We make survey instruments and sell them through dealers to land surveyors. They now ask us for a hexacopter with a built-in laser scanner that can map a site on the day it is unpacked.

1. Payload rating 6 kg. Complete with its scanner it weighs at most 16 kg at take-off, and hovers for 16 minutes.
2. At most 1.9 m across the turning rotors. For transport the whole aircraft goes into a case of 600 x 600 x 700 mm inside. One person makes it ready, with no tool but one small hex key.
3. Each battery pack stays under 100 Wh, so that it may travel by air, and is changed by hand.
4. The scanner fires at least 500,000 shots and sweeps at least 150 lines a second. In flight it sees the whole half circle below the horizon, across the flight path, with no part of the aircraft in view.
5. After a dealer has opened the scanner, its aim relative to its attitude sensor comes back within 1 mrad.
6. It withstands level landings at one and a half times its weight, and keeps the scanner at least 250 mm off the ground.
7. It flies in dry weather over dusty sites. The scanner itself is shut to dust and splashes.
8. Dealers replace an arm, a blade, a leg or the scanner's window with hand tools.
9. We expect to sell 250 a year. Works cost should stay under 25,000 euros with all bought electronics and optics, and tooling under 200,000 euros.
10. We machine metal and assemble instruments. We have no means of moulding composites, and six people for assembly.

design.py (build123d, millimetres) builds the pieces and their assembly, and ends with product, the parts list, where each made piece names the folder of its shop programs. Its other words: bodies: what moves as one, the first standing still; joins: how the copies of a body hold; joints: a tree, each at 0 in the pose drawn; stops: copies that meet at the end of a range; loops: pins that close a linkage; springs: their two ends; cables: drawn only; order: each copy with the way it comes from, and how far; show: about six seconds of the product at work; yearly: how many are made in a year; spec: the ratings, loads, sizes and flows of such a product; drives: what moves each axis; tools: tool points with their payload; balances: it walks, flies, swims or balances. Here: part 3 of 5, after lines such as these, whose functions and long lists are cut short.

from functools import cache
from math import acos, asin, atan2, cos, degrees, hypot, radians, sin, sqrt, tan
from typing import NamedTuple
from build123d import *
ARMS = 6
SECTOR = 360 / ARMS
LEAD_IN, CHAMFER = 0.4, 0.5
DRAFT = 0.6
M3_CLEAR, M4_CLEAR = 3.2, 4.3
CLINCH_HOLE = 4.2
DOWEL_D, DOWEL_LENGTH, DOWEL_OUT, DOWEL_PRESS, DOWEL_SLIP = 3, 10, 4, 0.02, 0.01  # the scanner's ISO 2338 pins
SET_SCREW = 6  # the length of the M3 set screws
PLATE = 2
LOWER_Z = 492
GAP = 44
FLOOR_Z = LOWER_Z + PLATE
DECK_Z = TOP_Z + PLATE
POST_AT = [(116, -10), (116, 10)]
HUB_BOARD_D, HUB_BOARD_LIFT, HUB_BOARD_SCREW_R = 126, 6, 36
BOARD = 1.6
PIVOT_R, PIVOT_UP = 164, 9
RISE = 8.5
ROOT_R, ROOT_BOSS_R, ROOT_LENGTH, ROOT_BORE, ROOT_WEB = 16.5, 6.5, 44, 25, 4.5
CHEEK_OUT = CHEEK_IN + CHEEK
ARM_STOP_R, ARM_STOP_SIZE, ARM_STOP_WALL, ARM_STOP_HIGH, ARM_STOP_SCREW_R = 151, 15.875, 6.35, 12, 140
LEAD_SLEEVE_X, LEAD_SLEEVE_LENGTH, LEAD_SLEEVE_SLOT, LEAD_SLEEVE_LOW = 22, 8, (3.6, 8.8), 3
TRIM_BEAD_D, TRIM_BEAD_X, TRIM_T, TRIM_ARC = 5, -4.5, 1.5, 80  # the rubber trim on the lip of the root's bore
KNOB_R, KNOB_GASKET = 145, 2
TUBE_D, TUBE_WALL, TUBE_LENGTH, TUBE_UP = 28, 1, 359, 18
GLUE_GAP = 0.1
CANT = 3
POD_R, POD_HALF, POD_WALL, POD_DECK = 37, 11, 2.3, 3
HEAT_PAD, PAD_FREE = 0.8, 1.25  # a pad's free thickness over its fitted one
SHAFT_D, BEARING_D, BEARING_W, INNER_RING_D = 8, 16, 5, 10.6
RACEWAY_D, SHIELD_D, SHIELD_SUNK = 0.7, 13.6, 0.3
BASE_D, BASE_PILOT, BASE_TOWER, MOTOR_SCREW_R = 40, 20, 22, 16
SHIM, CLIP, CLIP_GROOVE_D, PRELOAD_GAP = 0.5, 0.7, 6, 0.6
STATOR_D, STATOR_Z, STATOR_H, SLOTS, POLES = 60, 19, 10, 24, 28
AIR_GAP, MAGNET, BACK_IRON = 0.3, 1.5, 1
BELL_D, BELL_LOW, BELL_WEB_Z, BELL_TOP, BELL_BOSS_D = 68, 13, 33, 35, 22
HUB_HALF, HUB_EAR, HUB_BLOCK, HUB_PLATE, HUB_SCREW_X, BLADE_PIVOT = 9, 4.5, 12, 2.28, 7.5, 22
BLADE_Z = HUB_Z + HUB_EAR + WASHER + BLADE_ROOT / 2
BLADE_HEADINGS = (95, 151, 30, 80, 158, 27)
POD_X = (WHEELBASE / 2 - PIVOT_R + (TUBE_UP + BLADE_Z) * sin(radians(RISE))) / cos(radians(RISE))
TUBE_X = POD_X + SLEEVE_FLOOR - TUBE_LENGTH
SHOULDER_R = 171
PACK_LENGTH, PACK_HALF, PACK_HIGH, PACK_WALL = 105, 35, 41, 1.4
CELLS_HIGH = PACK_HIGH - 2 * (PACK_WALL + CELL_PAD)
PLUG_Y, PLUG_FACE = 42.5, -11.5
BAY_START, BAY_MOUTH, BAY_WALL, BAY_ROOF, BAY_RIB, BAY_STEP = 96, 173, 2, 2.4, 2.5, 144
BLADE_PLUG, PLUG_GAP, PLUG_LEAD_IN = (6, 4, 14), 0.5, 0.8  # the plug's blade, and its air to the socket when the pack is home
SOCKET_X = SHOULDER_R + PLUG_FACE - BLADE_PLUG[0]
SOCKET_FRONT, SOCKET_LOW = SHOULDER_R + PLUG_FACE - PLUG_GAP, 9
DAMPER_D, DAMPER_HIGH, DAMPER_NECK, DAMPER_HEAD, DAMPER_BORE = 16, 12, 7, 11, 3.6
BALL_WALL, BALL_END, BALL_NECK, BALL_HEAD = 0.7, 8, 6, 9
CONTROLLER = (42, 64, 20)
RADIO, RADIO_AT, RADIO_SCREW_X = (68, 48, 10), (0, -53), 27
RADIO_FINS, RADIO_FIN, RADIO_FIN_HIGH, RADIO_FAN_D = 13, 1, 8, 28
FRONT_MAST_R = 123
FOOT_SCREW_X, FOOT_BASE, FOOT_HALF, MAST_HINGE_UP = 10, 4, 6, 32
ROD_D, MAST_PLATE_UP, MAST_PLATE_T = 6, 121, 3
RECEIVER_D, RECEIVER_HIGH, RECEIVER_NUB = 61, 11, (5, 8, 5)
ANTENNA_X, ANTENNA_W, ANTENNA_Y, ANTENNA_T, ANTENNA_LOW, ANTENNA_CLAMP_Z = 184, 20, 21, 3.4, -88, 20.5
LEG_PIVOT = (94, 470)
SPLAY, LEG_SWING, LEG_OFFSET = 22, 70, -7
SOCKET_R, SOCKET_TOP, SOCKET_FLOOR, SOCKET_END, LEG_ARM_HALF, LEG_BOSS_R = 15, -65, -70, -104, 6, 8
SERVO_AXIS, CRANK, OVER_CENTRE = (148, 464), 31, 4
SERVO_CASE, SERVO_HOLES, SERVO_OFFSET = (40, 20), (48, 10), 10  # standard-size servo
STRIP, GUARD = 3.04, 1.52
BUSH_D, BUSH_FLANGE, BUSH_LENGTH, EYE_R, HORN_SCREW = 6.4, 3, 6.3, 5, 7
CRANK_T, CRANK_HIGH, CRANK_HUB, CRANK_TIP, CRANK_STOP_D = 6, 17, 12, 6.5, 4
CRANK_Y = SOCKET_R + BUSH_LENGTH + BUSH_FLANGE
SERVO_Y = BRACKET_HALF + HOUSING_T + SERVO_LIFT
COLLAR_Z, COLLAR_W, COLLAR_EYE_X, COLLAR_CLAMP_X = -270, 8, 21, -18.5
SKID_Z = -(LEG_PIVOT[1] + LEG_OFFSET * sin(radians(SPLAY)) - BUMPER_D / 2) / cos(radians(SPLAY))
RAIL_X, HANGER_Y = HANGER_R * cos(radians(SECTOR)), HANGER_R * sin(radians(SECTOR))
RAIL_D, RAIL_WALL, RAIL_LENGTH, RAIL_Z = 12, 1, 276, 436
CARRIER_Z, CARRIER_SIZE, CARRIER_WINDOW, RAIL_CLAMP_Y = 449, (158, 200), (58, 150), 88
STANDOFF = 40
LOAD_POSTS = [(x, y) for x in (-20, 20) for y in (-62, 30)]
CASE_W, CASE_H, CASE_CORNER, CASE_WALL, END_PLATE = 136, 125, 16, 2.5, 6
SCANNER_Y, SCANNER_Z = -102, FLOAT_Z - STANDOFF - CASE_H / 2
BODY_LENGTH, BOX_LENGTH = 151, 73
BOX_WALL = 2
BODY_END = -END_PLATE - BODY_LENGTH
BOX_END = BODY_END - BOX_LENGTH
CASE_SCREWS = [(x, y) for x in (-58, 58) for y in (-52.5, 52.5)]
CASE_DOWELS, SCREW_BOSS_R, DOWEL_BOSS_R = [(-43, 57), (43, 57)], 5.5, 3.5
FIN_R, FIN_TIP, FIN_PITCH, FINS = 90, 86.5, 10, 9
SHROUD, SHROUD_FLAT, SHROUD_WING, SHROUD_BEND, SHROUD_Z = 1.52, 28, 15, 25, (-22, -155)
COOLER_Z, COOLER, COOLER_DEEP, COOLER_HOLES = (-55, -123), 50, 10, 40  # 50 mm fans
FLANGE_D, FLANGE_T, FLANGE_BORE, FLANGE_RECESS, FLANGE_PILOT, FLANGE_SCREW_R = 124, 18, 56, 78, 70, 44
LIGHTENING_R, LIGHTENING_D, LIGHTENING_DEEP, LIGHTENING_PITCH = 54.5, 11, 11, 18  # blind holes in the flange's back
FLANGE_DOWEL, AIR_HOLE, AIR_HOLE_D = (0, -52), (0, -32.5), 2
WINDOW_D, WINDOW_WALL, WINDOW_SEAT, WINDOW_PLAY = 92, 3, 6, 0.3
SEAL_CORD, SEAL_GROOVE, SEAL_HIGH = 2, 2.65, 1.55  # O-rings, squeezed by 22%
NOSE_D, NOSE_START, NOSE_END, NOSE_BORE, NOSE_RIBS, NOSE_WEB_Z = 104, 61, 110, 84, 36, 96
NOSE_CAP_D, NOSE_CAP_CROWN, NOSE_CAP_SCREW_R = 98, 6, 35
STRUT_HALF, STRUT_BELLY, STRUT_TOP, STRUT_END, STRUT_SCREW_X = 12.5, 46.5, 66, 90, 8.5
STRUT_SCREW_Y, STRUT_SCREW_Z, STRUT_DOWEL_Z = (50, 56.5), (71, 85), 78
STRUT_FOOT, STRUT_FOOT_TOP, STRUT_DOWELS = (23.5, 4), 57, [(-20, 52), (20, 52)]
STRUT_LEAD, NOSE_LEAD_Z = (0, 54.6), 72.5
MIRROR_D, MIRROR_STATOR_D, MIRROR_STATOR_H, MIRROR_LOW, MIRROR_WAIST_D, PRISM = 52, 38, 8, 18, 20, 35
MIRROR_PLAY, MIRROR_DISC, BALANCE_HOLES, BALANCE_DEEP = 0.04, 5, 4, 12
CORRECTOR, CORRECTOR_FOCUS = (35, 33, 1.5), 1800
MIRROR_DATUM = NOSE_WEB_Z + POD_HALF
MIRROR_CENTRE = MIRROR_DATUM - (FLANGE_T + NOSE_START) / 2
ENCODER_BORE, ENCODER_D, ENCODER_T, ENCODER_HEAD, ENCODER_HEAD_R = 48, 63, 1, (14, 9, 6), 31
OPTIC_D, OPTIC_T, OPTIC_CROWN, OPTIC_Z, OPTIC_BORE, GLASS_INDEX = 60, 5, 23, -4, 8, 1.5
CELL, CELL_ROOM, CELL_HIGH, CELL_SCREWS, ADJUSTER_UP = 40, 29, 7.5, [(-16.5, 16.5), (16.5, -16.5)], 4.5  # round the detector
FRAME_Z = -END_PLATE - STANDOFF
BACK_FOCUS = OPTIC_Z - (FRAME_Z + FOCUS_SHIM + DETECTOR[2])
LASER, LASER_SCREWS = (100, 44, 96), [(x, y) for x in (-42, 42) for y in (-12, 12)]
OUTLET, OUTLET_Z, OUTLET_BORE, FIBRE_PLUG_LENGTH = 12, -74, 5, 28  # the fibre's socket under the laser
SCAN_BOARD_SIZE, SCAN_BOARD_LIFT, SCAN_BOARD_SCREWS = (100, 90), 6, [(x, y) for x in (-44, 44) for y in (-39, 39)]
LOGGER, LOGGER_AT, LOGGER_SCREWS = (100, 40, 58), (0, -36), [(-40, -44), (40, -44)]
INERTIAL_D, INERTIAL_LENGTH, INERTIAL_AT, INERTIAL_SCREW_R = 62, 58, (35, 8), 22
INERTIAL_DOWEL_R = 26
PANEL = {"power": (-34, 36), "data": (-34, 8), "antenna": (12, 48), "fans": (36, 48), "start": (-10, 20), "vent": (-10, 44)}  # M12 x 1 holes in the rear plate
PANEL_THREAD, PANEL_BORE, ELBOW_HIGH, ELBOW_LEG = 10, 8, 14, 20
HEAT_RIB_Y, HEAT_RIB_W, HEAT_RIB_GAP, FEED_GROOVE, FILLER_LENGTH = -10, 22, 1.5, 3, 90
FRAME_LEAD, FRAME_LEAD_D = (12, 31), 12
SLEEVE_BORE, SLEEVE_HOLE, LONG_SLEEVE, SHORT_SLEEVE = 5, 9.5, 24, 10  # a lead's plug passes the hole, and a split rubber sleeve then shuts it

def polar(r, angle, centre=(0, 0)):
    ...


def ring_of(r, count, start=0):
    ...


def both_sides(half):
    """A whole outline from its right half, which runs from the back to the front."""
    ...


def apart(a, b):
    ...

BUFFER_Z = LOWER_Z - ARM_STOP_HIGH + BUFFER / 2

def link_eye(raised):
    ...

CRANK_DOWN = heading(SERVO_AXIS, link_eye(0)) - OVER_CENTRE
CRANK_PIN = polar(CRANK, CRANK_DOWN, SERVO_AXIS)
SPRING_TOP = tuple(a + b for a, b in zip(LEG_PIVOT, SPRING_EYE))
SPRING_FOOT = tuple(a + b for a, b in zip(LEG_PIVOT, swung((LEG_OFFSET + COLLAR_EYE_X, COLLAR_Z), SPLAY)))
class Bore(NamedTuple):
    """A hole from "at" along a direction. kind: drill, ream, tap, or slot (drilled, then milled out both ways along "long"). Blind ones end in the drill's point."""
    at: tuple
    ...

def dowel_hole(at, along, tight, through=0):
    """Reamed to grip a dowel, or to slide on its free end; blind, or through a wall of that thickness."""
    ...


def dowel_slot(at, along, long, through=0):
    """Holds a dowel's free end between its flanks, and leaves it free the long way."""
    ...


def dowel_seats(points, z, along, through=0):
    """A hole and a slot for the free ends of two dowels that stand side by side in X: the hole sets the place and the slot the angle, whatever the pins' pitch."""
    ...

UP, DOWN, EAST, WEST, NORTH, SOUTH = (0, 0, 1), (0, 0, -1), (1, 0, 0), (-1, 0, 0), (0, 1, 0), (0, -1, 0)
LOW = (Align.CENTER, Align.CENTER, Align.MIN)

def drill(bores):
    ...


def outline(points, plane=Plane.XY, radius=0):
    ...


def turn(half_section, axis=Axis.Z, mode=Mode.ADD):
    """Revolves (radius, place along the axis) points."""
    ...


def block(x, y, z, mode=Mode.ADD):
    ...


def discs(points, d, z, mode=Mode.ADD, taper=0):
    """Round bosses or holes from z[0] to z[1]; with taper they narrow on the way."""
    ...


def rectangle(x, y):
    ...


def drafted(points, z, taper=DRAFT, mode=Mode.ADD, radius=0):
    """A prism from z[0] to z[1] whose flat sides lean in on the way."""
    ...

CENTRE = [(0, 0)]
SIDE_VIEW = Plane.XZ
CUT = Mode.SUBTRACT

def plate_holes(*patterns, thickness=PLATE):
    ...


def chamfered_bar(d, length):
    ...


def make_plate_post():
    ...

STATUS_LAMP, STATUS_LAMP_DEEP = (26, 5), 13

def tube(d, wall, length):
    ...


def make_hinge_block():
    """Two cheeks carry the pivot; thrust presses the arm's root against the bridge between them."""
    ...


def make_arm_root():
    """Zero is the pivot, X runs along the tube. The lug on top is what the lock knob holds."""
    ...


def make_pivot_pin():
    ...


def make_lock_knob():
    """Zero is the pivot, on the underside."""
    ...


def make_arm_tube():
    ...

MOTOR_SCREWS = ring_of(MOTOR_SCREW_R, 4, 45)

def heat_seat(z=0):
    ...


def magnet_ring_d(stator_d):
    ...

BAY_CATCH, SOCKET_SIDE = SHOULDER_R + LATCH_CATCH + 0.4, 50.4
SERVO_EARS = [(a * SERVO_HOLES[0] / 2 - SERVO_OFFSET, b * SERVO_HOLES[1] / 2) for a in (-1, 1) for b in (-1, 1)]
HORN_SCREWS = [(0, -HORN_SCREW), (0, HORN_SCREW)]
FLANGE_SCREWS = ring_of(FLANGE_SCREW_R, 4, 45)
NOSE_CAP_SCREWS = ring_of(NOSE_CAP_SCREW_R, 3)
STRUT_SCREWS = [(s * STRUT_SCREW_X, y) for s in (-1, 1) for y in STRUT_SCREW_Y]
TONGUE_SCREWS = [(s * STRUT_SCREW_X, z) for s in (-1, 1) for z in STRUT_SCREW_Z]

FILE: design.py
TONGUE_DOWEL = (STRUT_SCREW_X, NOSE_D / 2, STRUT_DOWEL_Z)
COOLER_SCREWS = [(y, z + dz) for z in COOLER_Z for dz in (-COOLER_HOLES / 2, COOLER_HOLES / 2) for y in (-COOLER_HOLES / 2, COOLER_HOLES / 2)]
INERTIAL_SCREWS = [(INERTIAL_AT[0] + x, INERTIAL_AT[1] + y) for x, y in ring_of(INERTIAL_SCREW_R, 3, 90)]
INERTIAL_DOWELS = [(INERTIAL_AT[0] + x, INERTIAL_AT[1] + y) for x, y in ring_of(INERTIAL_DOWEL_R, 2)]
POST_RIB = 10


def case_section(finned):
    """The logger's box has no heat to spread: its walls are thinner, but for the corners that hold the screws."""
    wall, inner_corner = (CASE_WALL, CASE_CORNER - CASE_WALL) if finned else (BOX_WALL, CASE_CORNER)
    with BuildSketch() as section:
        RectangleRounded(CASE_W, CASE_H, CASE_CORNER)
        RectangleRounded(CASE_W - 2 * wall, CASE_H - 2 * wall, inner_corner, mode=CUT)
        for places, r in ((CASE_SCREWS, SCREW_BOSS_R), (CASE_DOWELS, DOWEL_BOSS_R + CASE_WALL - wall)):
            with Locations(*places):
                Circle(r)
            fillet([v for v in section.vertices() if any(abs(apart((v.X, v.Y), p) - r) < 0.01 for p in places)], 1.5)
        if not finned:
            with Locations(*CASE_SCREWS):
                Circle(2.25, mode=CUT)
        else:
            with Locations(*[(x, (CASE_H - POST_RIB) / 2 - 0.5) for x in {x for x, _ in LOAD_POSTS}]):
                RectangleRounded(9, POST_RIB - 1, 2)
            with Locations((LASER[0] / 2 + HEAT_RIB_GAP, HEAT_RIB_Y)):  # takes the laser's heat to the fins under the fans
                RectangleRounded(3, HEAT_RIB_W, 0.8, align=(Align.MIN, Align.CENTER))
                Rectangle((CASE_W - LASER[0]) / 2 - HEAT_RIB_GAP - 1, 4, align=(Align.MIN, Align.CENTER))
                Circle(FEED_GROOVE / 2, mode=CUT)
            for k in range(FINS):
                y = (k - FINS // 2) * FIN_PITCH
                tip, thick = min(FIN_TIP, sqrt(FIN_R ** 2 - y ** 2) - 0.5), 5.5 if abs(y) == COOLER_HOLES / 2 else CASE_WALL
                with Locations(*[(s * (tip + CASE_W / 2 - 2) / 2, y) for s in (1, -1)]):
                    RectangleRounded(tip - CASE_W / 2 + 2, thick, 0.8)
    return section.sketch


BODY_ENDS = ((-END_PLATE, DOWN), (BODY_END, UP))
BODY_END_BORES = [*[Bore((x, y, z), way, 4, 13, "tap", True) for x, y in CASE_SCREWS for z, way in BODY_ENDS],
                  *[dowel_hole((x, y, z), way, tight=True) for x, y in CASE_DOWELS for z, way in BODY_ENDS]]
BODY_SIDE_BORES = [*[Bore((x, CASE_H / 2, SCANNER_Y - y), SOUTH, 4, POST_RIB, "tap") for x, y in LOAD_POSTS],
                   *[Bore((FIN_TIP, y, z), WEST, 3, 6, "tap", True) for y, z in COOLER_SCREWS]]
BOX_BORES = dowel_seats(CASE_DOWELS, BODY_END, DOWN) + dowel_seats(CASE_DOWELS, BOX_END, UP)


def make_scanner_body():
    """Faced ends and two dowels at each joint, in a hole and a slot, keep the inertial unit true to the optics."""
    with BuildPart() as body:
        extrude(Plane.XY.offset(BODY_END) * case_section(True), BODY_LENGTH)
        drill(BODY_END_BORES + BODY_SIDE_BORES)
    return body.part


def make_logger_box():
    with BuildPart() as box:
        extrude(Plane.XY.offset(BOX_END) * case_section(False), BOX_LENGTH)
        drill(BOX_BORES)
    return box.part


def end_plate(*patterns):
    return plate_holes((M4_CLEAR, CASE_SCREWS), *patterns, thickness=END_PLATE)


def plate_dowels(points):
    return [dowel_hole((x, y, END_PLATE), DOWN, True, END_PLATE) for x, y in points]


FRONT_PLATE_BORES = (end_plate((M4_CLEAR, FLANGE_SCREWS), (M3_CLEAR, STRUT_SCREWS), (SLEEVE_HOLE, [STRUT_LEAD]))
                     + dowel_seats(CASE_DOWELS, END_PLATE, DOWN, END_PLATE) + plate_dowels([FLANGE_DOWEL]))
REAR_PLATE_BORES = end_plate((M4_CLEAR, LOGGER_SCREWS + INERTIAL_SCREWS), (SLEEVE_HOLE, [INERTIAL_AT])) + plate_dowels(CASE_DOWELS + INERTIAL_DOWELS)
PANEL_BORES = [Bore((*at, END_PLATE), DOWN, 12, END_PLATE, "tap") for at in PANEL.values()]
HEAD_RECESS = 3


def make_front_plate():
    with BuildPart() as plate:
        with BuildSketch():
            RectangleRounded(CASE_W, CASE_H, CASE_CORNER)
            Circle(FLANGE_PILOT / 2, mode=CUT)
        extrude(amount=END_PLATE)
        discs(CASE_SCREWS, 8, (END_PLATE, END_PLATE - HEAD_RECESS), CUT)
        discs(CASE_DOWELS, 7, (END_PLATE, DOWEL_OUT), CUT)
        drill(FRONT_PLATE_BORES)
    return plate.part


def make_rear_plate():
    with BuildPart() as plate:
        with BuildSketch():
            RectangleRounded(CASE_W, CASE_H, CASE_CORNER)
        extrude(amount=END_PLATE)
        drill(REAR_PLATE_BORES + PANEL_BORES)
    return plate.part


FLANGE_BORES = [*[Bore((x, y, 0), UP, 4, 7.5, "tap", True) for x, y in FLANGE_SCREWS],
                *[Bore((x, y, 0), UP, M3_CLEAR, FLANGE_T) for x, y in STRUT_SCREWS], Bore((*STRUT_LEAD, 0), UP, SLEEVE_HOLE, FLANGE_T),
                dowel_hole((*FLANGE_DOWEL, 0), UP, tight=False), *[dowel_hole((x, y, FLANGE_T), DOWN, tight=True) for x, y in STRUT_DOWELS],
                Bore((*AIR_HOLE, OPTIC_Z), UP, AIR_HOLE_D, 4 - OPTIC_Z),
                *[Bore((*polar(LIGHTENING_R, s * k * LIGHTENING_PITCH - 90), 0), UP, LIGHTENING_D, LIGHTENING_DEEP, blind=True) for s in (1, -1) for k in range(1, 8)]]
WINDOW_BORE, WINDOW_GROOVE_D = WINDOW_D + WINDOW_PLAY, WINDOW_D + 2 * SEAL_HIGH
WINDOW_SEALS = (FLANGE_T - WINDOW_SEAT / 2, NOSE_START + WINDOW_SEAT / 2)


def window_groove(z):
    """The glass floats in an O-ring at each end, so it is free of the metal's expansion, and comes out when the strut is unscrewed at its foot."""
    discs(CENTRE, WINDOW_GROOVE_D, (z - SEAL_GROOVE / 2, z + SEAL_GROOVE / 2), CUT)


def make_window_flange():
    """Seats the window in front and the receiver lens behind. The air hole beside the lens opens the mirror's room to the case and its breather, so no pressure bends the strut."""
    r, pilot, glass, lens = FLANGE_D / 2, FLANGE_PILOT / 2 - 0.03, WINDOW_BORE / 2, OPTIC_D / 2 + GLUE_GAP
    with BuildPart() as flange:
        turn([(lens + LEAD_IN, OPTIC_Z), (pilot - LEAD_IN, OPTIC_Z), (pilot, OPTIC_Z + LEAD_IN), (pilot, 0), (r, 0), (r, FLANGE_T - 2), (r - 2, FLANGE_T), (glass + LEAD_IN, FLANGE_T), (glass, FLANGE_T - LEAD_IN),
              (glass, FLANGE_T - WINDOW_SEAT), (FLANGE_RECESS / 2, FLANGE_T - WINDOW_SEAT), (FLANGE_RECESS / 2, 4), (FLANGE_BORE / 2, 4),
              (FLANGE_BORE / 2, OPTIC_Z + OPTIC_T), (lens, OPTIC_Z + OPTIC_T), (lens, OPTIC_Z + LEAD_IN)])
        window_groove(WINDOW_SEALS[0])
        drill(FLANGE_BORES)
    return flange.part


NOSE_WEB_TOP = NOSE_WEB_Z + POD_DECK
NOSE_BORES = [Bore((x, y, NOSE_WEB_TOP), DOWN, M3_CLEAR, POD_DECK) for x, y in MOTOR_SCREWS + NOSE_CAP_SCREWS]
NOSE_SEAT_BORES = [*[Bore((x, NOSE_D / 2, z), SOUTH, 3, 7, "tap", True) for x, z in TONGUE_SCREWS], dowel_hole(TONGUE_DOWEL, SOUTH, tight=True),
                   Bore((0, NOSE_D / 2, NOSE_LEAD_Z), SOUTH, SLEEVE_HOLE, (NOSE_D - NOSE_BORE) / 2 + 0.5)]


def nose_section(stock=0):
    """The strut's seat is on top; stock is what is milled off it."""
    with BuildSketch() as section:
        Circle(NOSE_D / 2)
        with PolarLocations(NOSE_D / 2, NOSE_RIBS, 180 / NOSE_RIBS):
            RectangleRounded(5, 3.6, 1.2, mode=CUT)
        Rectangle(2 * STRUT_HALF, NOSE_D / 2 + stock, align=(Align.CENTER, Align.MIN))
        Circle(BASE_PILOT / 2 - 2, mode=CUT)
    return section.sketch


def make_scanner_nose():
    """Ribbed housing of the mirror's motor, which is screwed to its web."""
    glass, bore, hole = WINDOW_BORE / 2, NOSE_BORE / 2, (BASE_PILOT + 0.05) / 2
    with BuildPart() as nose:
        extrude(Plane.XY.offset(NOSE_START) * nose_section(), NOSE_END - NOSE_START)
        turn([(0, NOSE_START), (glass + LEAD_IN, NOSE_START), (glass, NOSE_START + LEAD_IN), (glass, NOSE_START + WINDOW_SEAT), (bore, NOSE_START + WINDOW_SEAT), (bore, NOSE_WEB_Z), (hole, NOSE_WEB_Z),
              (hole, NOSE_WEB_TOP), (bore, NOSE_WEB_TOP), (bore, NOSE_END - 1.5), (bore + 0.6, NOSE_END), (0, NOSE_END)], mode=CUT)
        window_groove(WINDOW_SEALS[1])
        drill(NOSE_BORES + NOSE_SEAT_BORES)
    return nose.part


SEAL_Z, SEAL_BORE = NOSE_END - 5, 81
NOSE_CAP_BORES = [Bore((x, y, NOSE_WEB_TOP), UP, 3, 8, "tap", True) for x, y in NOSE_CAP_SCREWS]

def make_nose_cap():
    r, plug, groove, low, top = NOSE_CAP_D / 2, NOSE_BORE / 2 - 0.05, SEAL_BORE / 2, SEAL_Z - SEAL_GROOVE / 2, NOSE_END + NOSE_CAP_CROWN
    hollow = NOSE_CAP_SCREW_R - 4
    with BuildPart() as cap:
        with BuildSketch(Plane.XZ):
            with BuildLine():
                Polyline((14, top), (14, top - 0.6), (0, top - 0.6), (0, NOSE_END), (hollow, NOSE_END), (hollow, NOSE_WEB_TOP), (plug - 0.6, NOSE_WEB_TOP), (plug, NOSE_WEB_TOP + 0.6), (plug, low),
                         (groove, low), (groove, low + SEAL_GROOVE), (plug, low + SEAL_GROOVE), (plug, NOSE_END + 0.1), (r, NOSE_END + 0.1), (r, NOSE_END + 2))
                RadiusArc((r, NOSE_END + 2), (14, top), -280)
            make_face()
        revolve(axis=Axis.Z)
        drill(NOSE_CAP_BORES)
    return cap.part


STRUT_LOW = NOSE_D / 2
STRUT_FOOT_BORES = [*[Bore((x, y, FLANGE_T), UP, 3, 7, "tap", True) for x, y in STRUT_SCREWS], *dowel_seats(STRUT_DOWELS, FLANGE_T, UP, STRUT_FOOT[1]),
                    Bore((*STRUT_LEAD, FLANGE_T), UP, SLEEVE_HOLE, NOSE_LEAD_Z + 3 - FLANGE_T, blind=True)]
TONGUE_BORES = [*[Bore((x, STRUT_LOW, z), NORTH, M3_CLEAR, STRUT_TOP - STRUT_LOW) for x, z in TONGUE_SCREWS], dowel_slot(TONGUE_DOWEL, NORTH, UP)]


def make_nose_strut():
    """Carries the nose across the window, in the scanner's blind sector, with the motor's leads in its bore. Each end has four screws in two rows, and the foot two dowels.
    Its shoulder and tongue square it to the nose, a dowel in a lengthwise slot centres it, and it stays there for good;
    a window is changed at the foot, whose face sets the mirror's axis again.
    With 15 000 mm4 the nose tilts 0.02 mrad a g, and its first modes lie near 250 and 280 Hz, over the mirror's 200."""
    half, foot_end = STRUT_FOOT[0], FLANGE_T + STRUT_FOOT[1]
    belly = SIDE_VIEW.offset(-STRUT_BELLY)
    with BuildPart() as strut:
        with BuildSketch(belly) as foot:
            Polygon(*both_sides([(half, FLANGE_T), (half, foot_end), (STRUT_HALF, foot_end), (STRUT_HALF, NOSE_START)])[::-1], align=None)
            fillet([v for v in foot.vertices() if apart((abs(v.X), v.Y), (STRUT_HALF, foot_end)) < 0.01], 3.3)
        extrude(amount=STRUT_FOOT_TOP - STRUT_BELLY, dir=NORTH)
        block((-STRUT_HALF, STRUT_HALF), (STRUT_LOW, STRUT_TOP), (FLANGE_T, STRUT_END))
        drill(STRUT_FOOT_BORES + TONGUE_BORES)
    return strut.part


MIRROR_RING_TOP, ENCODER_SEAT = STATOR_Z + MIRROR_STATOR_H + 1, MIRROR_LOW + ENCODER_T
PRISM_SEAT = MIRROR_CENTRE - PRISM / 2
MIRROR_WAIST = (BELL_WEB_Z + MIRROR_DISC, PRISM_SEAT - MIRROR_DISC)
BALANCE_BORES = [Bore((*polar(MIRROR_D / 2, k * 360 / BALANCE_HOLES), z), (*polar(-1, k * 360 / BALANCE_HOLES), 0), 3, BALANCE_DEEP, "tap", True)
                 for k in range(BALANCE_HOLES) for z in (BELL_WEB_Z + MIRROR_DISC / 2, PRISM_SEAT - MIRROR_DISC / 2)]


def make_mirror_hub():
    """The mirror motor's bell. Its rim centres, within 0.02, two prisms that are cemented into a cube with the 45 degree mirror between them.
    The encoder's ring lies against the shoulder at its other end. Each of its two discs has four radial holes for balance screws:
    their lengths (3 to 10) give up to 9 g mm a hole, and a turn gives 0.13 g mm."""
    r, seat, waist, rim = MIRROR_D / 2, (magnet_ring_d(MIRROR_STATOR_D) + MIRROR_PLAY) / 2, MIRROR_WAIST_D / 2, (PRISM * sqrt(2) + MIRROR_PLAY) / 2
    spigot = (ENCODER_BORE - 0.02) / 2
    with BuildPart() as hub:
        turn([(seat + 0.3, MIRROR_LOW), (spigot - 0.3, MIRROR_LOW), (spigot, MIRROR_LOW + 0.3), (spigot, ENCODER_SEAT), (r, ENCODER_SEAT),
              (r, MIRROR_WAIST[0]), (waist, MIRROR_WAIST[0]), (waist, MIRROR_WAIST[1]), (r, MIRROR_WAIST[1]), (r, PRISM_SEAT + 1.5),
              (rim, PRISM_SEAT + 1.5), (rim, PRISM_SEAT), (SHAFT_D / 2, PRISM_SEAT), (SHAFT_D / 2, BELL_WEB_Z),
              (seat - 0.6, BELL_WEB_Z), (seat - 0.6, MIRROR_RING_TOP), (seat, MIRROR_RING_TOP), (seat, MIRROR_LOW + 0.3)])
        drill(BALANCE_BORES)
    return hub.part


FRAME_BORES = [Bore((x, y, STRIP), DOWN, 3, STRIP, "tap") for x, y in CELL_SCREWS]


def make_optical_frame(drilled=True):
    with BuildPart() as frame:
        extrude(outline(rectangle((-50, 50), (-40, 40)), radius=6), STRIP)
        discs(FLANGE_SCREWS + LASER_SCREWS, M4_CLEAR, (0, STRIP), CUT)
        discs([FRAME_LEAD], FRAME_LEAD_D, (0, STRIP), CUT)
        if drilled:
            drill(FRAME_BORES)
    return frame.part


CELL_BORES = plate_holes((M3_CLEAR, CELL_SCREWS), thickness=CELL_HIGH)
ADJUSTER_BORES = [Bore((*polar(CELL / 2, angle), ADJUSTER_UP), (*polar(-1, angle), 0), 3, (CELL - CELL_ROOM) / 2, "tap") for angle in (0, 90, 180, 270)]


def make_detector_cell():
    """Four set screws, reached between the standoffs, shift the detector up to 1 mm (20 mrad) each way, and clamp it there."""
    with BuildPart() as cell:
        with BuildSketch():
            RectangleRounded(CELL, CELL, 3)
            RectangleRounded(CELL_ROOM, CELL_ROOM, 3.3, mode=CUT)
        extrude(amount=CELL_HIGH)
        drill(CELL_BORES + ADJUSTER_BORES)
    return cell.part


SHROUD_RADIUS = 2
SHROUD_HOLES = [(COOLER - 4, [(z, 0) for z in COOLER_Z]), (M3_CLEAR, [(z, y) for y, z in COOLER_SCREWS])]


def make_fan_shroud():
    """Z points out from the fins, X along the scanner."""
    with BuildPart() as shroud:
        with BuildSketch(Plane.YZ.offset(SHROUD_Z[1])) as section:
            centre = (SHROUD_FLAT, -SHROUD_RADIUS)
            with BuildLine():
                for r in (SHROUD_RADIUS, SHROUD_RADIUS + SHROUD):
                    Line((0, r - SHROUD_RADIUS), polar(r, 90, centre))
                    CenterArc(centre, r, 90, -SHROUD_BEND)
                    Line(polar(r, 90 - SHROUD_BEND, centre), polar(SHROUD_WING, -SHROUD_BEND, polar(r, 90 - SHROUD_BEND, centre)))
                Line((0, 0), (0, SHROUD))
                Line(*[polar(SHROUD_WING, -SHROUD_BEND, polar(r, 90 - SHROUD_BEND, centre)) for r in (SHROUD_RADIUS, SHROUD_RADIUS + SHROUD)])
            make_face()
        extrude(amount=SHROUD_Z[0] - SHROUD_Z[1], dir=EAST)
        mirror(about=Plane.XZ)
        for d, points in SHROUD_HOLES:
            discs(points, d, (0, SHROUD), CUT)
    return shroud.part


def make_scanner_board():
    with BuildPart() as board:
        with BuildSketch():
            Rectangle(*SCAN_BOARD_SIZE)
        extrude(amount=BOARD)
        discs(SCAN_BOARD_SCREWS, M3_CLEAR, (0, BOARD), CUT)
    return board.part


# ---------------------------------------------------------------- bought parts

BUTTON_HEAD = {2.5: (4.7, 1.4, 1.5), 3: (5.7, 1.65, 2), 4: (7.6, 2.2, 2.5)}
CAP_HEAD = {3: (5.5, 2.5), 4: (7, 3)}
PAN_HEAD = {2.2: (4.2, 1.83), 2.9: (5.5, 2.41)}


def hexagon(across, z, mode=Mode.ADD):
    extrude(outline(ring_of(across / sqrt(3), 6), Plane.XY.offset(z[0])), z[1] - z[0], mode=mode)


def shank(d, length):
    return [(0, -length), (0.38 * d, -length), (d / 2, 0.12 * d - length), (d / 2, 0)]


@cache
def make_button_screw(d, length):
    head, high, key = BUTTON_HEAD[d]
    with BuildPart() as screw:
        turn(shank(d, length) + [(head / 2, 0), (head / 2, 0.15 * high), (0.455 * head, 0.4 * high), (0.21 * head, high), (0, high)])
        hexagon(key, (0.4 * high, high), CUT)
    return screw.part


@cache
def make_cap_screw(d, length):
    head, key = CAP_HEAD[d]
    with BuildPart() as screw:
        turn(shank(d, length) + [(head / 2, 0), (head / 2, 0.9 * d), (0.45 * head, d), (0, d)])
        hexagon(key, (0.45 * d, d), CUT)
    return screw.part


@cache
def make_tapping_screw(d, length):
    head, high = PAN_HEAD[d]
    with BuildPart() as screw:
        turn([(0, -length), (0.1 * d, -length), (d / 2, 0.8 * d - length), (d / 2, 0), (head / 2, 0), (head / 2, 0.58 * high), (head / 3, high), (0, high)])
        for x, y in ((0.5, 0.12), (0.12, 0.5)):
            block((-x * d, x * d), (-y * d, y * d), (0.46 * high, high), CUT)
    return screw.part


@cache
def make_set_screw():
    """Zero is the end with the key's socket."""
    with BuildPart() as screw:
        turn(shank(3, SET_SCREW) + [(0, 0)])
        hexagon(1.5, (-2, 0), CUT)
    return screw.part


def make_thumb_screw():
    with BuildPart() as screw:
        turn(shank(3, 8) + [(3, 0), (3, 5), (6, 5), (6, 7.2), (5.7, 7.5), (0, 7.5)])
    return screw.part


@cache
def make_ring(bore, outside, thickness):
    """Washers, shims, spacers, rubber sleeves: z runs from 0 to thickness."""
    with BuildPart() as ring:
        discs(CENTRE, outside, (0, thickness))
        if bore:
            discs(CENTRE, bore, (0, thickness), CUT)
    return ring.part


@cache
def make_bearing_ring(outer):
    with BuildPart() as ring:
        discs(CENTRE, BEARING_D if outer else INNER_RING_D, (0, BEARING_W))
        discs(CENTRE, INNER_RING_D if outer else SHAFT_D, (0, BEARING_W), CUT)
        for z in (0, BEARING_W - SHIELD_SUNK) if outer else ():
            discs(CENTRE, SHIELD_D, (z, z + SHIELD_SUNK), CUT)
        with Locations((0, 0, BEARING_W / 2)):
            Torus(INNER_RING_D / 2, RACEWAY_D / 2, mode=Mode.ADD if outer else CUT)
    return ring.part


@cache
def make_lead_sleeve():
    """A split rubber bung in the arm's tube. It grips the leads side by side, so that all bend alike, and the hinge's bending and pull stay off the speed controller's pads."""
    with BuildPart() as sleeve:
        discs(CENTRE, TUBE_D - 2 * TUBE_WALL + 0.4, (0, LEAD_SLEEVE_LENGTH))
        with BuildSketch():
            with Locations((LEAD_SLEEVE_LOW, 0)):
                SlotOverall(*LEAD_SLEEVE_SLOT[::-1], rotation=90)
        extrude(amount=LEAD_SLEEVE_LENGTH, mode=CUT)
    return sleeve.part


def make_edge_trim():
    """A length of beaded rubber trim on the lower lip of the root's bore; the leads lie over it when the arm is folded. Zero is the arm's pivot."""
    lip = -ROOT_BORE / 2
    with BuildPart() as trim:
        with BuildSketch(Plane((0, 0, TUBE_UP), x_dir=EAST, z_dir=(0, *polar(-1, -TRIM_ARC / 2)))):
            Polygon(*rectangle((TRIM_BEAD_X, TUBE_X - 0.5), (lip, lip + TRIM_T)), align=None)
            with Locations((TRIM_BEAD_X, lip + 0.5)):
                Circle(TRIM_BEAD_D / 2)
        revolve(axis=Axis((0, 0, TUBE_UP), EAST), revolution_arc=TRIM_ARC)
        add(make_arm_root(), mode=CUT)
    return trim.part


@cache
def make_lock_nut():
    with BuildPart() as nut:
        hexagon(5.5, (0, 2.4))
        turn([(0, 2.4), (2.6, 2.4), (2.2, 4), (0, 4)])
        discs(CENTRE, 3, (0, 4), CUT)
    return nut.part


@cache
def make_clinch_nut():
    with BuildPart() as nut:
        turn([(1.5, -0.9), (CLINCH_HOLE / 2, -0.9), (CLINCH_HOLE / 2, 0), (3.15, 0), (3.15, 1.5), (1.5, 1.5)])
    return nut.part


@cache
def make_dowel(d, length):
    with BuildPart() as dowel:
        chamfered_bar(d, length)
    return dowel.part


@cache
def make_grommet(hole, plate):
    """Zero is the plate's underside."""
    bore, neck, lip = hole / 3, hole / 2, hole / 2 + 1.5
    with BuildPart() as grommet:
        turn([(bore, -1.5), (neck, -1.5), (lip, -0.5), (lip, 0), (neck, 0), (neck, plate), (lip, plate), (lip, plate + 0.5), (neck, plate + 1.5), (bore, plate + 1.5)])
    return grommet.part


def make_sleeve(length):
    """A length of rubber tube, a little thicker than the hole that it is pushed into; its slit is then shut."""
    return make_ring(SLEEVE_BORE, SLEEVE_HOLE + 0.1, length)


def make_tray_damper():
    """A hollow ball that buttons into two plates. Four carry the tray at 30 Hz, half the rotors' speed in hover."""
    neck, head, end, bore = BALL_NECK / 2, BALL_HEAD / 2, BALL_END / 2, BALL_NECK / 2 - BALL_WALL
    button = [(end - BALL_WALL, BALL_WALL / 2), (bore, BALL_WALL / 2), (bore, -PLATE - 2), (head - 1.2, -PLATE - 2), (head, -PLATE - 0.6), (head, -PLATE), (neck, -PLATE), (neck, 0), (end, 0)]
    with BuildPart() as ball:
        with BuildSketch(Plane.XZ):
            with BuildLine():
                for ends, r in ((button[0], DAMPER_D / 2 - BALL_WALL), (button[-1], DAMPER_D / 2)):
                    ThreePointArc(ends, (r, DAMPER_HIGH / 2), (ends[0], DAMPER_HIGH - ends[1]))
                Polyline(*button)
                Polyline(*[(r, DAMPER_HIGH - z) for r, z in button])
            make_face()
        revolve(axis=Axis.Z)
    return ball.part


def make_heat_pad():
    with BuildPart() as pad:
        extrude(heat_seat(), -HEAT_PAD * PAD_FREE)
    return pad.part


@cache
def make_lead_plug(size, pitch, hole):
    """A socket that stands on a board with its two pins in it, and the plug on top, whose wires leave sideways."""
    with BuildPart() as plug:
        case(size, 1.5)
        discs([(s * pitch / 2, 0) for s in (-1, 1)], hole - 0.2, (0, -BOARD - 1))
    return plug.part


def make_shaft_clip():
    with BuildPart() as clip:
        tube(12, 3, CLIP)
        block((0, 6), (-2.63, 2.63), (0, CLIP), CUT)
    return clip.part


def make_standoff():
    with BuildPart() as standoff:
        hexagon(7, (0, STANDOFF))
        turn(shank(4, 12) + [(0, 0)])
        discs(CENTRE, 4, (STANDOFF, STANDOFF - 10), CUT)
    return standoff.part


def make_stator(d, high, slots):
    """Laminations with a coil on each tooth."""
    yoke, shoe = BASE_TOWER / 2 + 2 + (d - MIRROR_STATOR_D) * 0.36, d / 2 - 1.2
    with BuildPart() as stator:
        with BuildSketch(Plane.XY.offset(STATOR_Z)):
            Circle(d / 2)
            with PolarLocations((yoke + d / 2) / 2 + 0.5, slots, 180 / slots):
                Rectangle(d / 2 - yoke + 1, 1, mode=CUT)
            Circle(BASE_TOWER / 2 + 0.02, mode=CUT)
        extrude(amount=high)
        with Locations((0, 0, STATOR_Z + high / 2)):
            with PolarLocations((yoke + shoe) / 2, slots):
                Box(shoe - yoke - 0.4, 2 * yoke * sin(radians(180 / slots)) - 1.3, high + 4.4)
    return stator.part


def make_magnet_ring(stator_d, high, poles):
    inner, outer = stator_d / 2 + AIR_GAP, magnet_ring_d(stator_d) / 2
    with BuildPart() as ring:
        with BuildSketch(Plane.XY.offset(STATOR_Z - 1)):
            Circle(outer)
            Circle(inner, mode=CUT)
            with PolarLocations(inner, poles):
                Rectangle(2 * MAGNET, 1, mode=CUT)
        extrude(amount=high + 2)
    return ring.part


def case(size, corner=3, z=0):
    with BuildSketch(Plane.XY.offset(z)) as plan:
        RectangleRounded(size[0], size[1], corner)
    extrude(plan.sketch, size[2])


@cache
def make_unit(*size):
    """A cased module that stands on z = 0."""
    with BuildPart() as unit:
        case(size, min(3, size[1] / 3))
    return unit.part


def make_flight_controller():
    with BuildPart() as controller:
        case((*CONTROLLER[:2], CONTROLLER[2] - 4), 4)
        block((-CONTROLLER[0] / 2, CONTROLLER[0] / 2), (-20, 4), (0, CONTROLLER[2]))
    return controller.part


def make_status_lamp():
    """Its window lies in a bezel, in the cover's rim."""
    wide, high = STATUS_LAMP
    with BuildPart() as lamp:
        case((wide, STATUS_LAMP_DEEP, high), 0.6)
        extrude(outline(rectangle((1 - wide / 2, wide / 2 - 1), (0.8, high - 0.8)), SIDE_VIEW.offset(-STATUS_LAMP_DEEP / 2), 1), 0.5, SOUTH, mode=CUT)
    return lamp.part


def make_radio():
    """Zero is the middle of the face that lies on the lower plate. Its fan draws air from below, and throws it out between the fins at both ends:
    0.4 W/K, so that 7 W warm it by 18 K."""
    length, width, high = RADIO
    with BuildPart() as radio:
        case(RADIO)
        with BuildSketch(Plane.XY.offset(high)):
            with GridLocations(0, (width - 6) / (RADIO_FINS - 1), 1, RADIO_FINS):
                Rectangle(length, RADIO_FIN)
            Circle(RADIO_FAN_D / 2 + 1, mode=CUT)
        extrude(amount=RADIO_FIN_HIGH)
        discs(CENTRE, 3.04, (high - 5, high), CUT)
        discs([(s * RADIO_SCREW_X, 0) for s in (-1, 1)], 3, (0, 7), CUT)
    return radio.part


def make_radio_impeller():
    low, top = RADIO[2] + 0.5, RADIO[2] + RADIO_FIN_HIGH - 0.5
    with BuildPart() as impeller:
        turn([(0, RADIO[2] - 5), (1.5, RADIO[2] - 5), (1.5, low), (RADIO_FAN_D / 2, low), (RADIO_FAN_D / 2, low + 0.8), (6, low + 0.8), (6, top - 2), (0, top - 2)])
        with Locations((0, 0, low)):
            with PolarLocations(RADIO_FAN_D / 2 - 3, 15):
                Box(5, 0.6, top - low, align=LOW)
    return impeller.part


def make_gnss_receiver():
    r = RECEIVER_D / 2
    with BuildPart() as receiver:
        with BuildSketch(Plane.XZ) as section:
            with BuildLine():
                Polyline((0, RECEIVER_HIGH), (0, 0), (r, 0), (r, 5), (r - 2.5, 8.5))
                RadiusArc((r - 2.5, 8.5), (0, RECEIVER_HIGH), -160)
            make_face()
            fillet([v for v in section.vertices() if v.X > 0 and v.Y > 0], 3)
        revolve(axis=Axis.Z)
        extrude(outline(rectangle((r - 3, r + RECEIVER_NUB[0]), (-RECEIVER_NUB[1] / 2, RECEIVER_NUB[1] / 2)), radius=2), RECEIVER_NUB[2])
    return receiver.part


def make_cell_stack():
    floor, high, layers = -CELLS_HIGH / 2, CELLS_HIGH, 6
    with BuildPart() as cells:
        with Locations((-PACK_LENGTH / 2 + 0.6, 0, floor)):
            Box(PACK_LENGTH - 14, 2 * PACK_HALF - 8, high, align=LOW)
        for k in range(layers):
            extrude(outline(rectangle((3.5 - PACK_LENGTH, -3), (2 - PACK_HALF, PACK_HALF - 2)), Plane.XY.offset(floor + k * (high + 0.3) / layers), 6), (high + 0.3) / layers - 0.3)
    return cells.part


def make_pack_plug():
    """The blade's signal contacts are shorter than its power contacts: they close last and open first."""
    long, wide, high = BLADE_PLUG
    with BuildPart() as plug:
        block((PLUG_FACE - long, PLUG_FACE), (PLUG_Y - wide / 2, PLUG_Y + wide / 2), (-high / 2, high / 2))
        chamfer(plug.edges().group_by(Axis.X)[0], PLUG_LEAD_IN)
        for x, half_y, half_z in (((PLUG_FACE, -PACK_WALL - 0.25), 5.5, 10), ((-2, 0.05), 4, 6), ((0.05, 2), 5.5, 8)):
            block(x, (PLUG_Y - half_y, PLUG_Y + half_y), (-half_z, half_z))
    return plug.part


def make_bay_socket():
    """Tapered like its pocket in the bay. Its slot has a funnel, and its two contact springs lie on the blade."""
    roof, lean = GAP - BAY_ROOF, SOCKET_LOW * tan(radians(DRAFT))
    _, wide, high = BLADE_PLUG

    def slot(x, play):
        return outline(rectangle((PLUG_Y - wide / 2 - play, PLUG_Y + wide / 2 + play), (PACK_HIGH / 2 - high / 2 - play, PACK_HIGH / 2 + high / 2 + play)), Plane.YZ.offset(x))

    with BuildPart() as socket:
        drafted(rectangle((BAY_STEP + BAY_WALL + lean, SOCKET_FRONT), (PLUG_Y - 6, SOCKET_SIDE - lean)), (SOCKET_LOW, roof))
        extrude(slot(SOCKET_X - PLUG_GAP, 0.4), SOCKET_FRONT - SOCKET_X + PLUG_GAP, EAST, mode=CUT)
        loft([slot(SOCKET_FRONT - PLUG_LEAD_IN, 0.4), slot(SOCKET_FRONT, 0.4 + PLUG_LEAD_IN)], ruled=True, mode=CUT)
        for s in (1, -1):
            block((SOCKET_X + 1, SOCKET_X + 4), (PLUG_Y + s * wide / 2, PLUG_Y + s * (wide / 2 + 0.5)), (PACK_HIGH / 2 - 5, PACK_HIGH / 2 + 5))
        discs([(SOCKET_X, PLUG_Y)], 2.5, (roof, roof - 7), CUT)
    return socket.part


HORN_FACE = SERVO_Y - CRANK_Y - CRANK_HIGH


def make_servo_case():
    """Zero is the output's axis, on the face of the mounting ears."""
    with BuildPart() as servo:
        for half, z, corner in ((SERVO_CASE[0] / 2, (-29, HORN_FACE - 3.2), 1.5), (27.5, (-2.5, 0), 1)):
            extrude(outline(rectangle((-SERVO_OFFSET - half, half - SERVO_OFFSET), (-SERVO_CASE[1] / 2, SERVO_CASE[1] / 2)), Plane.XY.offset(z[0]), corner), z[1] - z[0])
        discs(SERVO_EARS, M3_CLEAR, (-2.5, 0), CUT)
        discs(CENTRE, 6.06, (0, HORN_FACE), CUT)
    return servo.part


def make_servo_horn():
    with BuildPart() as horn:
        turn([(0, 0.1), (3, 0.1), (3, HORN_FACE - 3), (10, HORN_FACE - 3), (10, HORN_FACE), (2.55, HORN_FACE), (2.55, HORN_FACE + 2), (0, HORN_FACE + 2)])
        discs(HORN_SCREWS, 2.5, (HORN_FACE - 3, HORN_FACE), CUT)
    return horn.part


COOLER_EARS = [(a * COOLER_HOLES / 2, b * COOLER_HOLES / 2) for a in (-1, 1) for b in (-1, 1)]


def make_cooler_frame():
    with BuildPart() as frame:
        case((COOLER, COOLER, COOLER_DEEP), 4)
        discs(CENTRE, COOLER - 3, (0, COOLER_DEEP), CUT)
        discs(CENTRE, 22, (COOLER_DEEP - 2, COOLER_DEEP))
        with Locations((0, 0, COOLER_DEEP - 1)):
            with PolarLocations(17, 4, 25):
                Box(15, 3, 2, rotation=(0, 0, 20))
        discs(CENTRE, 8, (3, COOLER_DEEP))
        discs(CENTRE, 3.04, (3, COOLER_DEEP - 1), CUT)
        discs(COOLER_EARS, 3.4, (0, COOLER_DEEP), CUT)
    return frame.part


def make_cooler_impeller():
    with BuildPart() as impeller:
        turn([(0, 1), (11, 1), (11, 7.5), (4.5, 7.5), (4.5, 2.9), (1.5, 2.9), (1.5, 8.8), (0, 8.8)])
        with Locations((0, 0, 4.3)):
            with PolarLocations(15.5, 7):
                Box(13, 11, 0.8, rotation=(28, 0, 0))
    return impeller.part


def make_mirror_prism():
    """Zero is the middle of its coated face."""
    h = PRISM / 2
    with BuildPart() as prism:
        extrude(outline([(-h, -h), (h, -h), (h, h)], Plane.YZ), h, both=True)
    return prism.part


def make_corrector():
    """A cylinder lens on the cube's side. It turns with the mirror and cancels the window's power (f = -1980 across the scan), for beam and echo alike.
    Its twin on the blind side keeps the balance. Zero is the middle of its flat face; X runs round the rotor."""
    wide, long, edge = CORRECTOR
    with BuildPart() as lens:
        with BuildSketch(SIDE_VIEW):
            with BuildLine():
                Polyline((-wide / 2, edge), (-wide / 2, 0), (wide / 2, 0), (wide / 2, edge))
                RadiusArc((-wide / 2, edge), (wide / 2, edge), (GLASS_INDEX - 1) * CORRECTOR_FOCUS)
            make_face()
        extrude(amount=long / 2, both=True)
    return lens.part


def lens_point(angle):
    """Where the ray that reaches the focus at this angle meets the curved face. All rays have the same optical path."""
    air = radians(angle)
    glass = asin(sin(air) / GLASS_INDEX)
    run = (BACK_FOCUS + (GLASS_INDEX - 1) * OPTIC_CROWN - BACK_FOCUS / cos(air)) / (GLASS_INDEX - cos(glass))
    return BACK_FOCUS * tan(air) + run * sin(glass), run * cos(glass)


def make_receiver_lens():
    """An asphere of 48 mm focal length, whose focus lies on the detector's face. The shim under the detector is peeled to suit each lens.
    The collimator is bonded in its bore in a jig, in line with the flange's pilot."""
    curve = [lens_point(angle) for angle in range(2, 40, 3)]
    with BuildPart() as lens:
        with BuildSketch(Plane.XZ):
            with BuildLine():
                Spline(*curve)
                Polyline(curve[-1], (curve[-1][0], 0), (curve[0][0], 0), curve[0])
            make_face()
        revolve(axis=Axis.Z)
        discs(CENTRE, OPTIC_D, (0, OPTIC_T))
        discs(CENTRE, OPTIC_BORE, (0, OPTIC_CROWN), CUT)
    return lens.part


WINDOW_LENGTH = NOSE_START - FLANGE_T + 2 * WINDOW_SEAT - WINDOW_PLAY


def make_window():
    with BuildPart() as window:
        tube(WINDOW_D, WINDOW_WALL, WINDOW_LENGTH)
        chamfer(window.edges().filter_by(GeomType.CIRCLE).sort_by(SortBy.RADIUS)[-2:], 1)
    return window.part


LASER_TOP = LASER[1] / 2 + SCAN_BOARD_LIFT
OUTLET_Y = -(LASER[1] + OUTLET) / 2
LASER_POSTS = [(x, y - LASER[2] / 2) for x, y in SCAN_BOARD_SCREWS]


def make_laser():
    with BuildPart() as laser:
        case(LASER, 1.5, -LASER[2])
        discs(LASER_SCREWS, 4, (0, -10), CUT)
        with Locations(*[Plane((x, LASER_TOP, z), z_dir=SOUTH) for x, z in LASER_POSTS]):
            Cylinder(3, SCAN_BOARD_LIFT, align=LOW)
            Cylinder(1.5, 8, align=LOW, mode=CUT)
        block((-OUTLET / 2, OUTLET / 2), (-LASER[1] / 2 - OUTLET, -LASER[1] / 2), (OUTLET_Z - OUTLET, OUTLET_Z))
        discs([(0, OUTLET_Y)], OUTLET_BORE, (OUTLET_Z, OUTLET_Z - 8), CUT)
    return laser.part


def make_fibre_plug():
    """Ends the collimator's pigtail; its sprung nose grips in the laser's socket."""
    nose = OUTLET_BORE / 2 + 0.02
    with BuildPart() as plug:
        turn([(0, -7.5), (nose - CHAMFER, -7.5), (nose, -7), (nose, 0), (4, 0), (4, FIBRE_PLUG_LENGTH / 2), (2.8, FIBRE_PLUG_LENGTH / 2), (1.4, FIBRE_PLUG_LENGTH), (0, FIBRE_PLUG_LENGTH)])
    return plug.part


def make_gap_filler():
    """Injected from the body's open end once the optics are screwed home, by a needle that is drawn back along the heat rib's groove. It fills whatever gap
    the stack leaves (0.7 to 2.3: 0.11 to 0.35 K/W) and pushes on nothing. A release film on the rib lets the optics be drawn again. Zero is on the laser's side."""
    with BuildPart() as filler:
        with BuildSketch():
            Rectangle(HEAT_RIB_GAP, HEAT_RIB_W - 2, align=(Align.MIN, Align.CENTER))
            with Locations((HEAT_RIB_GAP, 0)):
                Circle(FEED_GROOVE / 2 - 0.02)
        extrude(amount=FILLER_LENGTH / 2, both=True)
    return filler.part


LOGGER_HOLES = [(x - LOGGER_AT[0], y - LOGGER_AT[1]) for x, y in LOGGER_SCREWS]


def make_logger():
    with BuildPart() as logger:
        case(LOGGER)
        discs(LOGGER_HOLES, 4, (0, 10), CUT)
    return logger.part


def make_inertial_unit():
    r = INERTIAL_D / 2
    with BuildPart() as unit:
        turn([(0, -INERTIAL_LENGTH), (r, -INERTIAL_LENGTH), (r, 0), (0, 0)])
        fillet(unit.edges().sort_by(Axis.Z)[0], 12)
        discs(ring_of(INERTIAL_SCREW_R, 3, 90), 4, (0, -10), CUT)
        drill(dowel_seats(ring_of(INERTIAL_DOWEL_R, 2), 0, DOWN))
    return unit.part


def make_panel_socket():
    """Zero is the rear plate's outer face."""
    with BuildPart() as socket:
        discs(CENTRE, 12, (0, -PANEL_THREAD))
        hexagon(14, (0, 2))
        discs(CENTRE, PANEL_BORE, (2, 4 - PANEL_THREAD), CUT)
    return socket.part


def make_breather():
    """Air passes its membrane by the holes under its cap; water and dust don't."""
    with BuildPart() as breather:
        turn([(3, -PANEL_THREAD), (6, -PANEL_THREAD), (6, 0), (7, 0), (7, 5), (6, 6), (0, 6), (0, 4.5), (3, 4.5)])
        hexagon(15, (0, 2))
        discs(CENTRE, 6, (0, 2), CUT)
        drill([Bore((*polar(7, angle), 3.4), (*polar(-1, angle), 0), 1.6, 5) for angle in range(0, 360, 60)])
    return breather.part


def make_start_button():
    with BuildPart() as button:
        turn([(0, -PANEL_THREAD), (6, -PANEL_THREAD), (6, 0), (7, 0), (7, 1.5), (4.5, 1.5), (4.5, 2.5), (0, 2.5)])
    return button.part


def make_elbow_plug():
    """Its sprung nose grips in the socket; the lead leaves along X."""
    nose = PANEL_BORE / 2 + 0.02
    with BuildPart() as plug:
        turn([(0, 4.5 - PANEL_THREAD), (nose - CHAMFER, 4.5 - PANEL_THREAD), (nose, 5 - PANEL_THREAD), (nose, 2), (6.5, 2), (6.5, ELBOW_HIGH + 5), (5.5, ELBOW_HIGH + 6), (0, ELBOW_HIGH + 6)])
        with Locations(Plane((0, 0, ELBOW_HIGH), z_dir=EAST)):
            Cone(4.8, 3.6, ELBOW_LEG, align=LOW)
    return plug.part


@cache
def make_o_ring(bore):
    with BuildPart() as seal:
        Torus((bore + SEAL_CORD) / 2, SEAL_CORD / 2)
    return seal.part


# ---------------------------------------------------------------- where things stand

def seat(frame, at, way=UP, x=None):
    """A place in a frame whose Z points along way."""
    return frame * Location(Plane(at, x_dir=x, z_dir=way))


def seats(frames, points, z, way=UP):
    return [seat(f, (x, y, z), way) for f in frames for x, y in points]


def flat_on_edge(frame, y):
    """For a flat piece that lies in the frame's XZ plane, between two values of Y."""
    return frame * Pos(0, max(y), 0) * Rot(90, 0, 0)


WORLD = Location()
STATIONS = [Rot(0, 0, k * SECTOR) for k in range(ARMS)]
HINGES = [s * Pos(PIVOT_R, 0, FLOOR_Z) for s in STATIONS]
ARM_STOPS = [seat(s, (ARM_STOP_R, side * CHEEK_OUT, z), (0, 0, side), WEST) for s in STATIONS for side, z in ((1, LOWER_Z - ARM_STOP_HIGH), (-1, LOWER_Z))]
BUFFERS = [seat(s, (ARM_STOP_R, side * (ROOT_R - ROOT_WEB / 2), BUFFER_Z), EAST, NORTH) for s in STATIONS for side in (1, -1)]
HUB_UNDER = FLOOR_Z + HUB_BOARD_LIFT
HUB_TOP_Z = HUB_UNDER + BOARD
KNOBS = [s * Pos(KNOB_R, 0, DECK_Z + KNOB_GASKET) for s in STATIONS]
BOOMS = [h * Pos(0, 0, PIVOT_UP) * Rot(0, -RISE, 0) for h in HINGES]
SPIN = [(-1) ** k for k in range(ARMS)]  # 1: anticlockwise from above
PODS = [b * Pos(POD_X, 0, TUBE_UP) * Rot(CANT * spin, 0, 0) for b, spin in zip(BOOMS, SPIN)]
ROTORS = [p * Rot(0, 0, angle - k * SECTOR) for k, (p, angle) in enumerate(zip(PODS, BLADE_HEADINGS))]
BLADES = [[r * Rot(0, 0, angle) * Pos(BLADE_PIVOT, 0, BLADE_Z) for angle in (0, 180)] for r in ROTORS]
SIDE_ARMS, FRONT = (0, 3), 4  # the arms from FRONT on are the red ones
ANTENNAS = [seat(BOOMS[k], (ANTENNA_X, 0, TUBE_UP), EAST, NORTH) for k in SIDE_ARMS]
BAYS = [s * Rot(0, 0, SECTOR / 2) * Pos(0, 0, FLOOR_Z) for s in STATIONS]
PACKS = [b * Pos(SHOULDER_R, 0, PACK_HIGH / 2) for b in BAYS]
HEADS = [seat(p, (0, 0, 0), EAST, NORTH) for p in PACKS]
MAST_ARMS = (1, 2)
FOOT_PLACES = [(270, FRONT_MAST_R, -90), (SECTOR, POST_AT[0][0], -90), (2 * SECTOR, POST_AT[0][0], 90)]  # bearing, radius, the way that it folds
FEET = [Rot(0, 0, angle) * Pos(r, 0, DECK_Z) * Rot(0, 0, fold) for angle, r, fold in FOOT_PLACES]
MASTS = [f * Pos(0, 0, MAST_HINGE_UP) for f in FEET]
RECEIVER_TURNS = [(90 - angle - fold) % 360 - 180 for angle, _, fold in FOOT_PLACES]  # each receiver's nub points to the nose
RECEIVERS = [m * Pos(0, 0, MAST_PLATE_UP + MAST_PLATE_T) * Rot(0, 0, angle) for m, angle in zip(MASTS, RECEIVER_TURNS)]
BRACKETS = [Rot(0, 0, angle) * Pos(LEG_PIVOT[0], 0, LEG_PIVOT[1]) for angle in (0, 180)]
AFT = (1, -1)  # the side of each bracket's Y on which its servo lies
LEGS = [b * Rot(0, -SPLAY, 0) for b in BRACKETS]
COLLARS = [leg * Pos(LEG_OFFSET, 0, COLLAR_Z) for leg in LEGS]

TEES = [seat(leg, (LEG_OFFSET, 0, SKID_Z), WEST, SOUTH) for leg in LEGS]
PIVOTS = [h * Pos(0, 0, PIVOT_UP) for h in HINGES] + BRACKETS
LINK_Y = SOCKET_R + BUSH_FLANGE + 0.13


def in_linkage(side, point, y, way=1, angle=0):
    """A place at (x, height) of the left linkage, y aft of the leg; its Z points aft, or with way = -1 forward."""
    return seat(BRACKETS[side], (point[0] - LEG_PIVOT[0], AFT[side] * y, point[1] - LEG_PIVOT[1]), (0, AFT[side] * way, 0), (cos(radians(angle)), 0, sin(radians(angle))))


SIDES = range(2)
SERVOS = [in_linkage(j, SERVO_AXIS, SERVO_Y, -1) for j in SIDES]
HORNS = [in_linkage(j, SERVO_AXIS, SERVO_Y, -1, CRANK_DOWN) for j in SIDES]
LINK_PINS = [place for j in SIDES for place in (in_linkage(j, link_eye(0), SOCKET_R), in_linkage(j, CRANK_PIN, CRANK_Y, -1))]
SPRINGS = [seat(Rot(0, 0, angle), (SPRING_FOOT[0], 0, SPRING_FOOT[1]), (SPRING_TOP[0] - SPRING_FOOT[0], 0, SPRING_TOP[1] - SPRING_FOOT[1])) for angle in (0, 180)]


def rail_eyes(y):
    return [Pos(s * RAIL_X, t * y, RAIL_Z) * Rot(0, 0, 90 - 90 * s) * Rot(90, 0, 0) for s in (-1, 1) for t in (-1, 1)]


HANGER_EYES, CLAMP_EYES = rail_eyes(HANGER_Y), rail_eyes(RAIL_CLAMP_Y)
SCAN = Pos(0, SCANNER_Y, SCANNER_Z) * Rot(90, 0, 0)
MIRROR = SCAN * Pos(0, 0, MIRROR_DATUM) * Rot(0, 180, 0)
MOTORS = PODS + [MIRROR]
COOLERS = [seat(SCAN, (FIN_TIP + SHROUD, 0, z), EAST, UP) for z in COOLER_Z]
FRAME_BACK = FRAME_Z - STRIP
SCAN_BOARD = seat(SCAN, (0, LASER_TOP, FRAME_BACK - LASER[2] / 2), NORTH, EAST)
PANEL_SEATS = {name: seat(SCAN, (*at, BOX_END - END_PLATE), DOWN, EAST if name == "fans" else NORTH) for name, at in PANEL.items()}
DRIVER_AT = (0, 74)
BOARD_PAD, BOARD_PAD_AT = (40, 38), (-15, 13)  # under the two converters
COLLIMATOR_Z = OPTIC_Z - 2
RADIO_SEAT = seat(WORLD, (*RADIO_AT, LOWER_Z), DOWN, EAST)
DETECTOR_SEAT = SCAN * Pos(0, 0, FRAME_Z)
FIBRE_OUTLET = SCAN * Pos(0, OUTLET_Y, FRAME_BACK + OUTLET_Z)


def dowels(points, z, way):
    """Pins whose free ends stand out of the scanner's face at z, toward way."""
    return [seat(SCAN, (x, y, z - way[2] * (DOWEL_LENGTH - DOWEL_OUT)), way) for x, y in points]


def sunk(frame, bore, deep):
    """The place of a set screw whose end lies so deep in a tapped hole."""
    return seat(frame, Vector(bore.at) + Vector(bore.along) * deep, -Vector(bore.along))


if __name__ == "__main__":
    post, knob, hinge_block, root, pin, arm_tube = make_plate_post(), make_lock_knob(), make_hinge_block(), make_arm_root(), make_pivot_pin(), make_arm_tube()
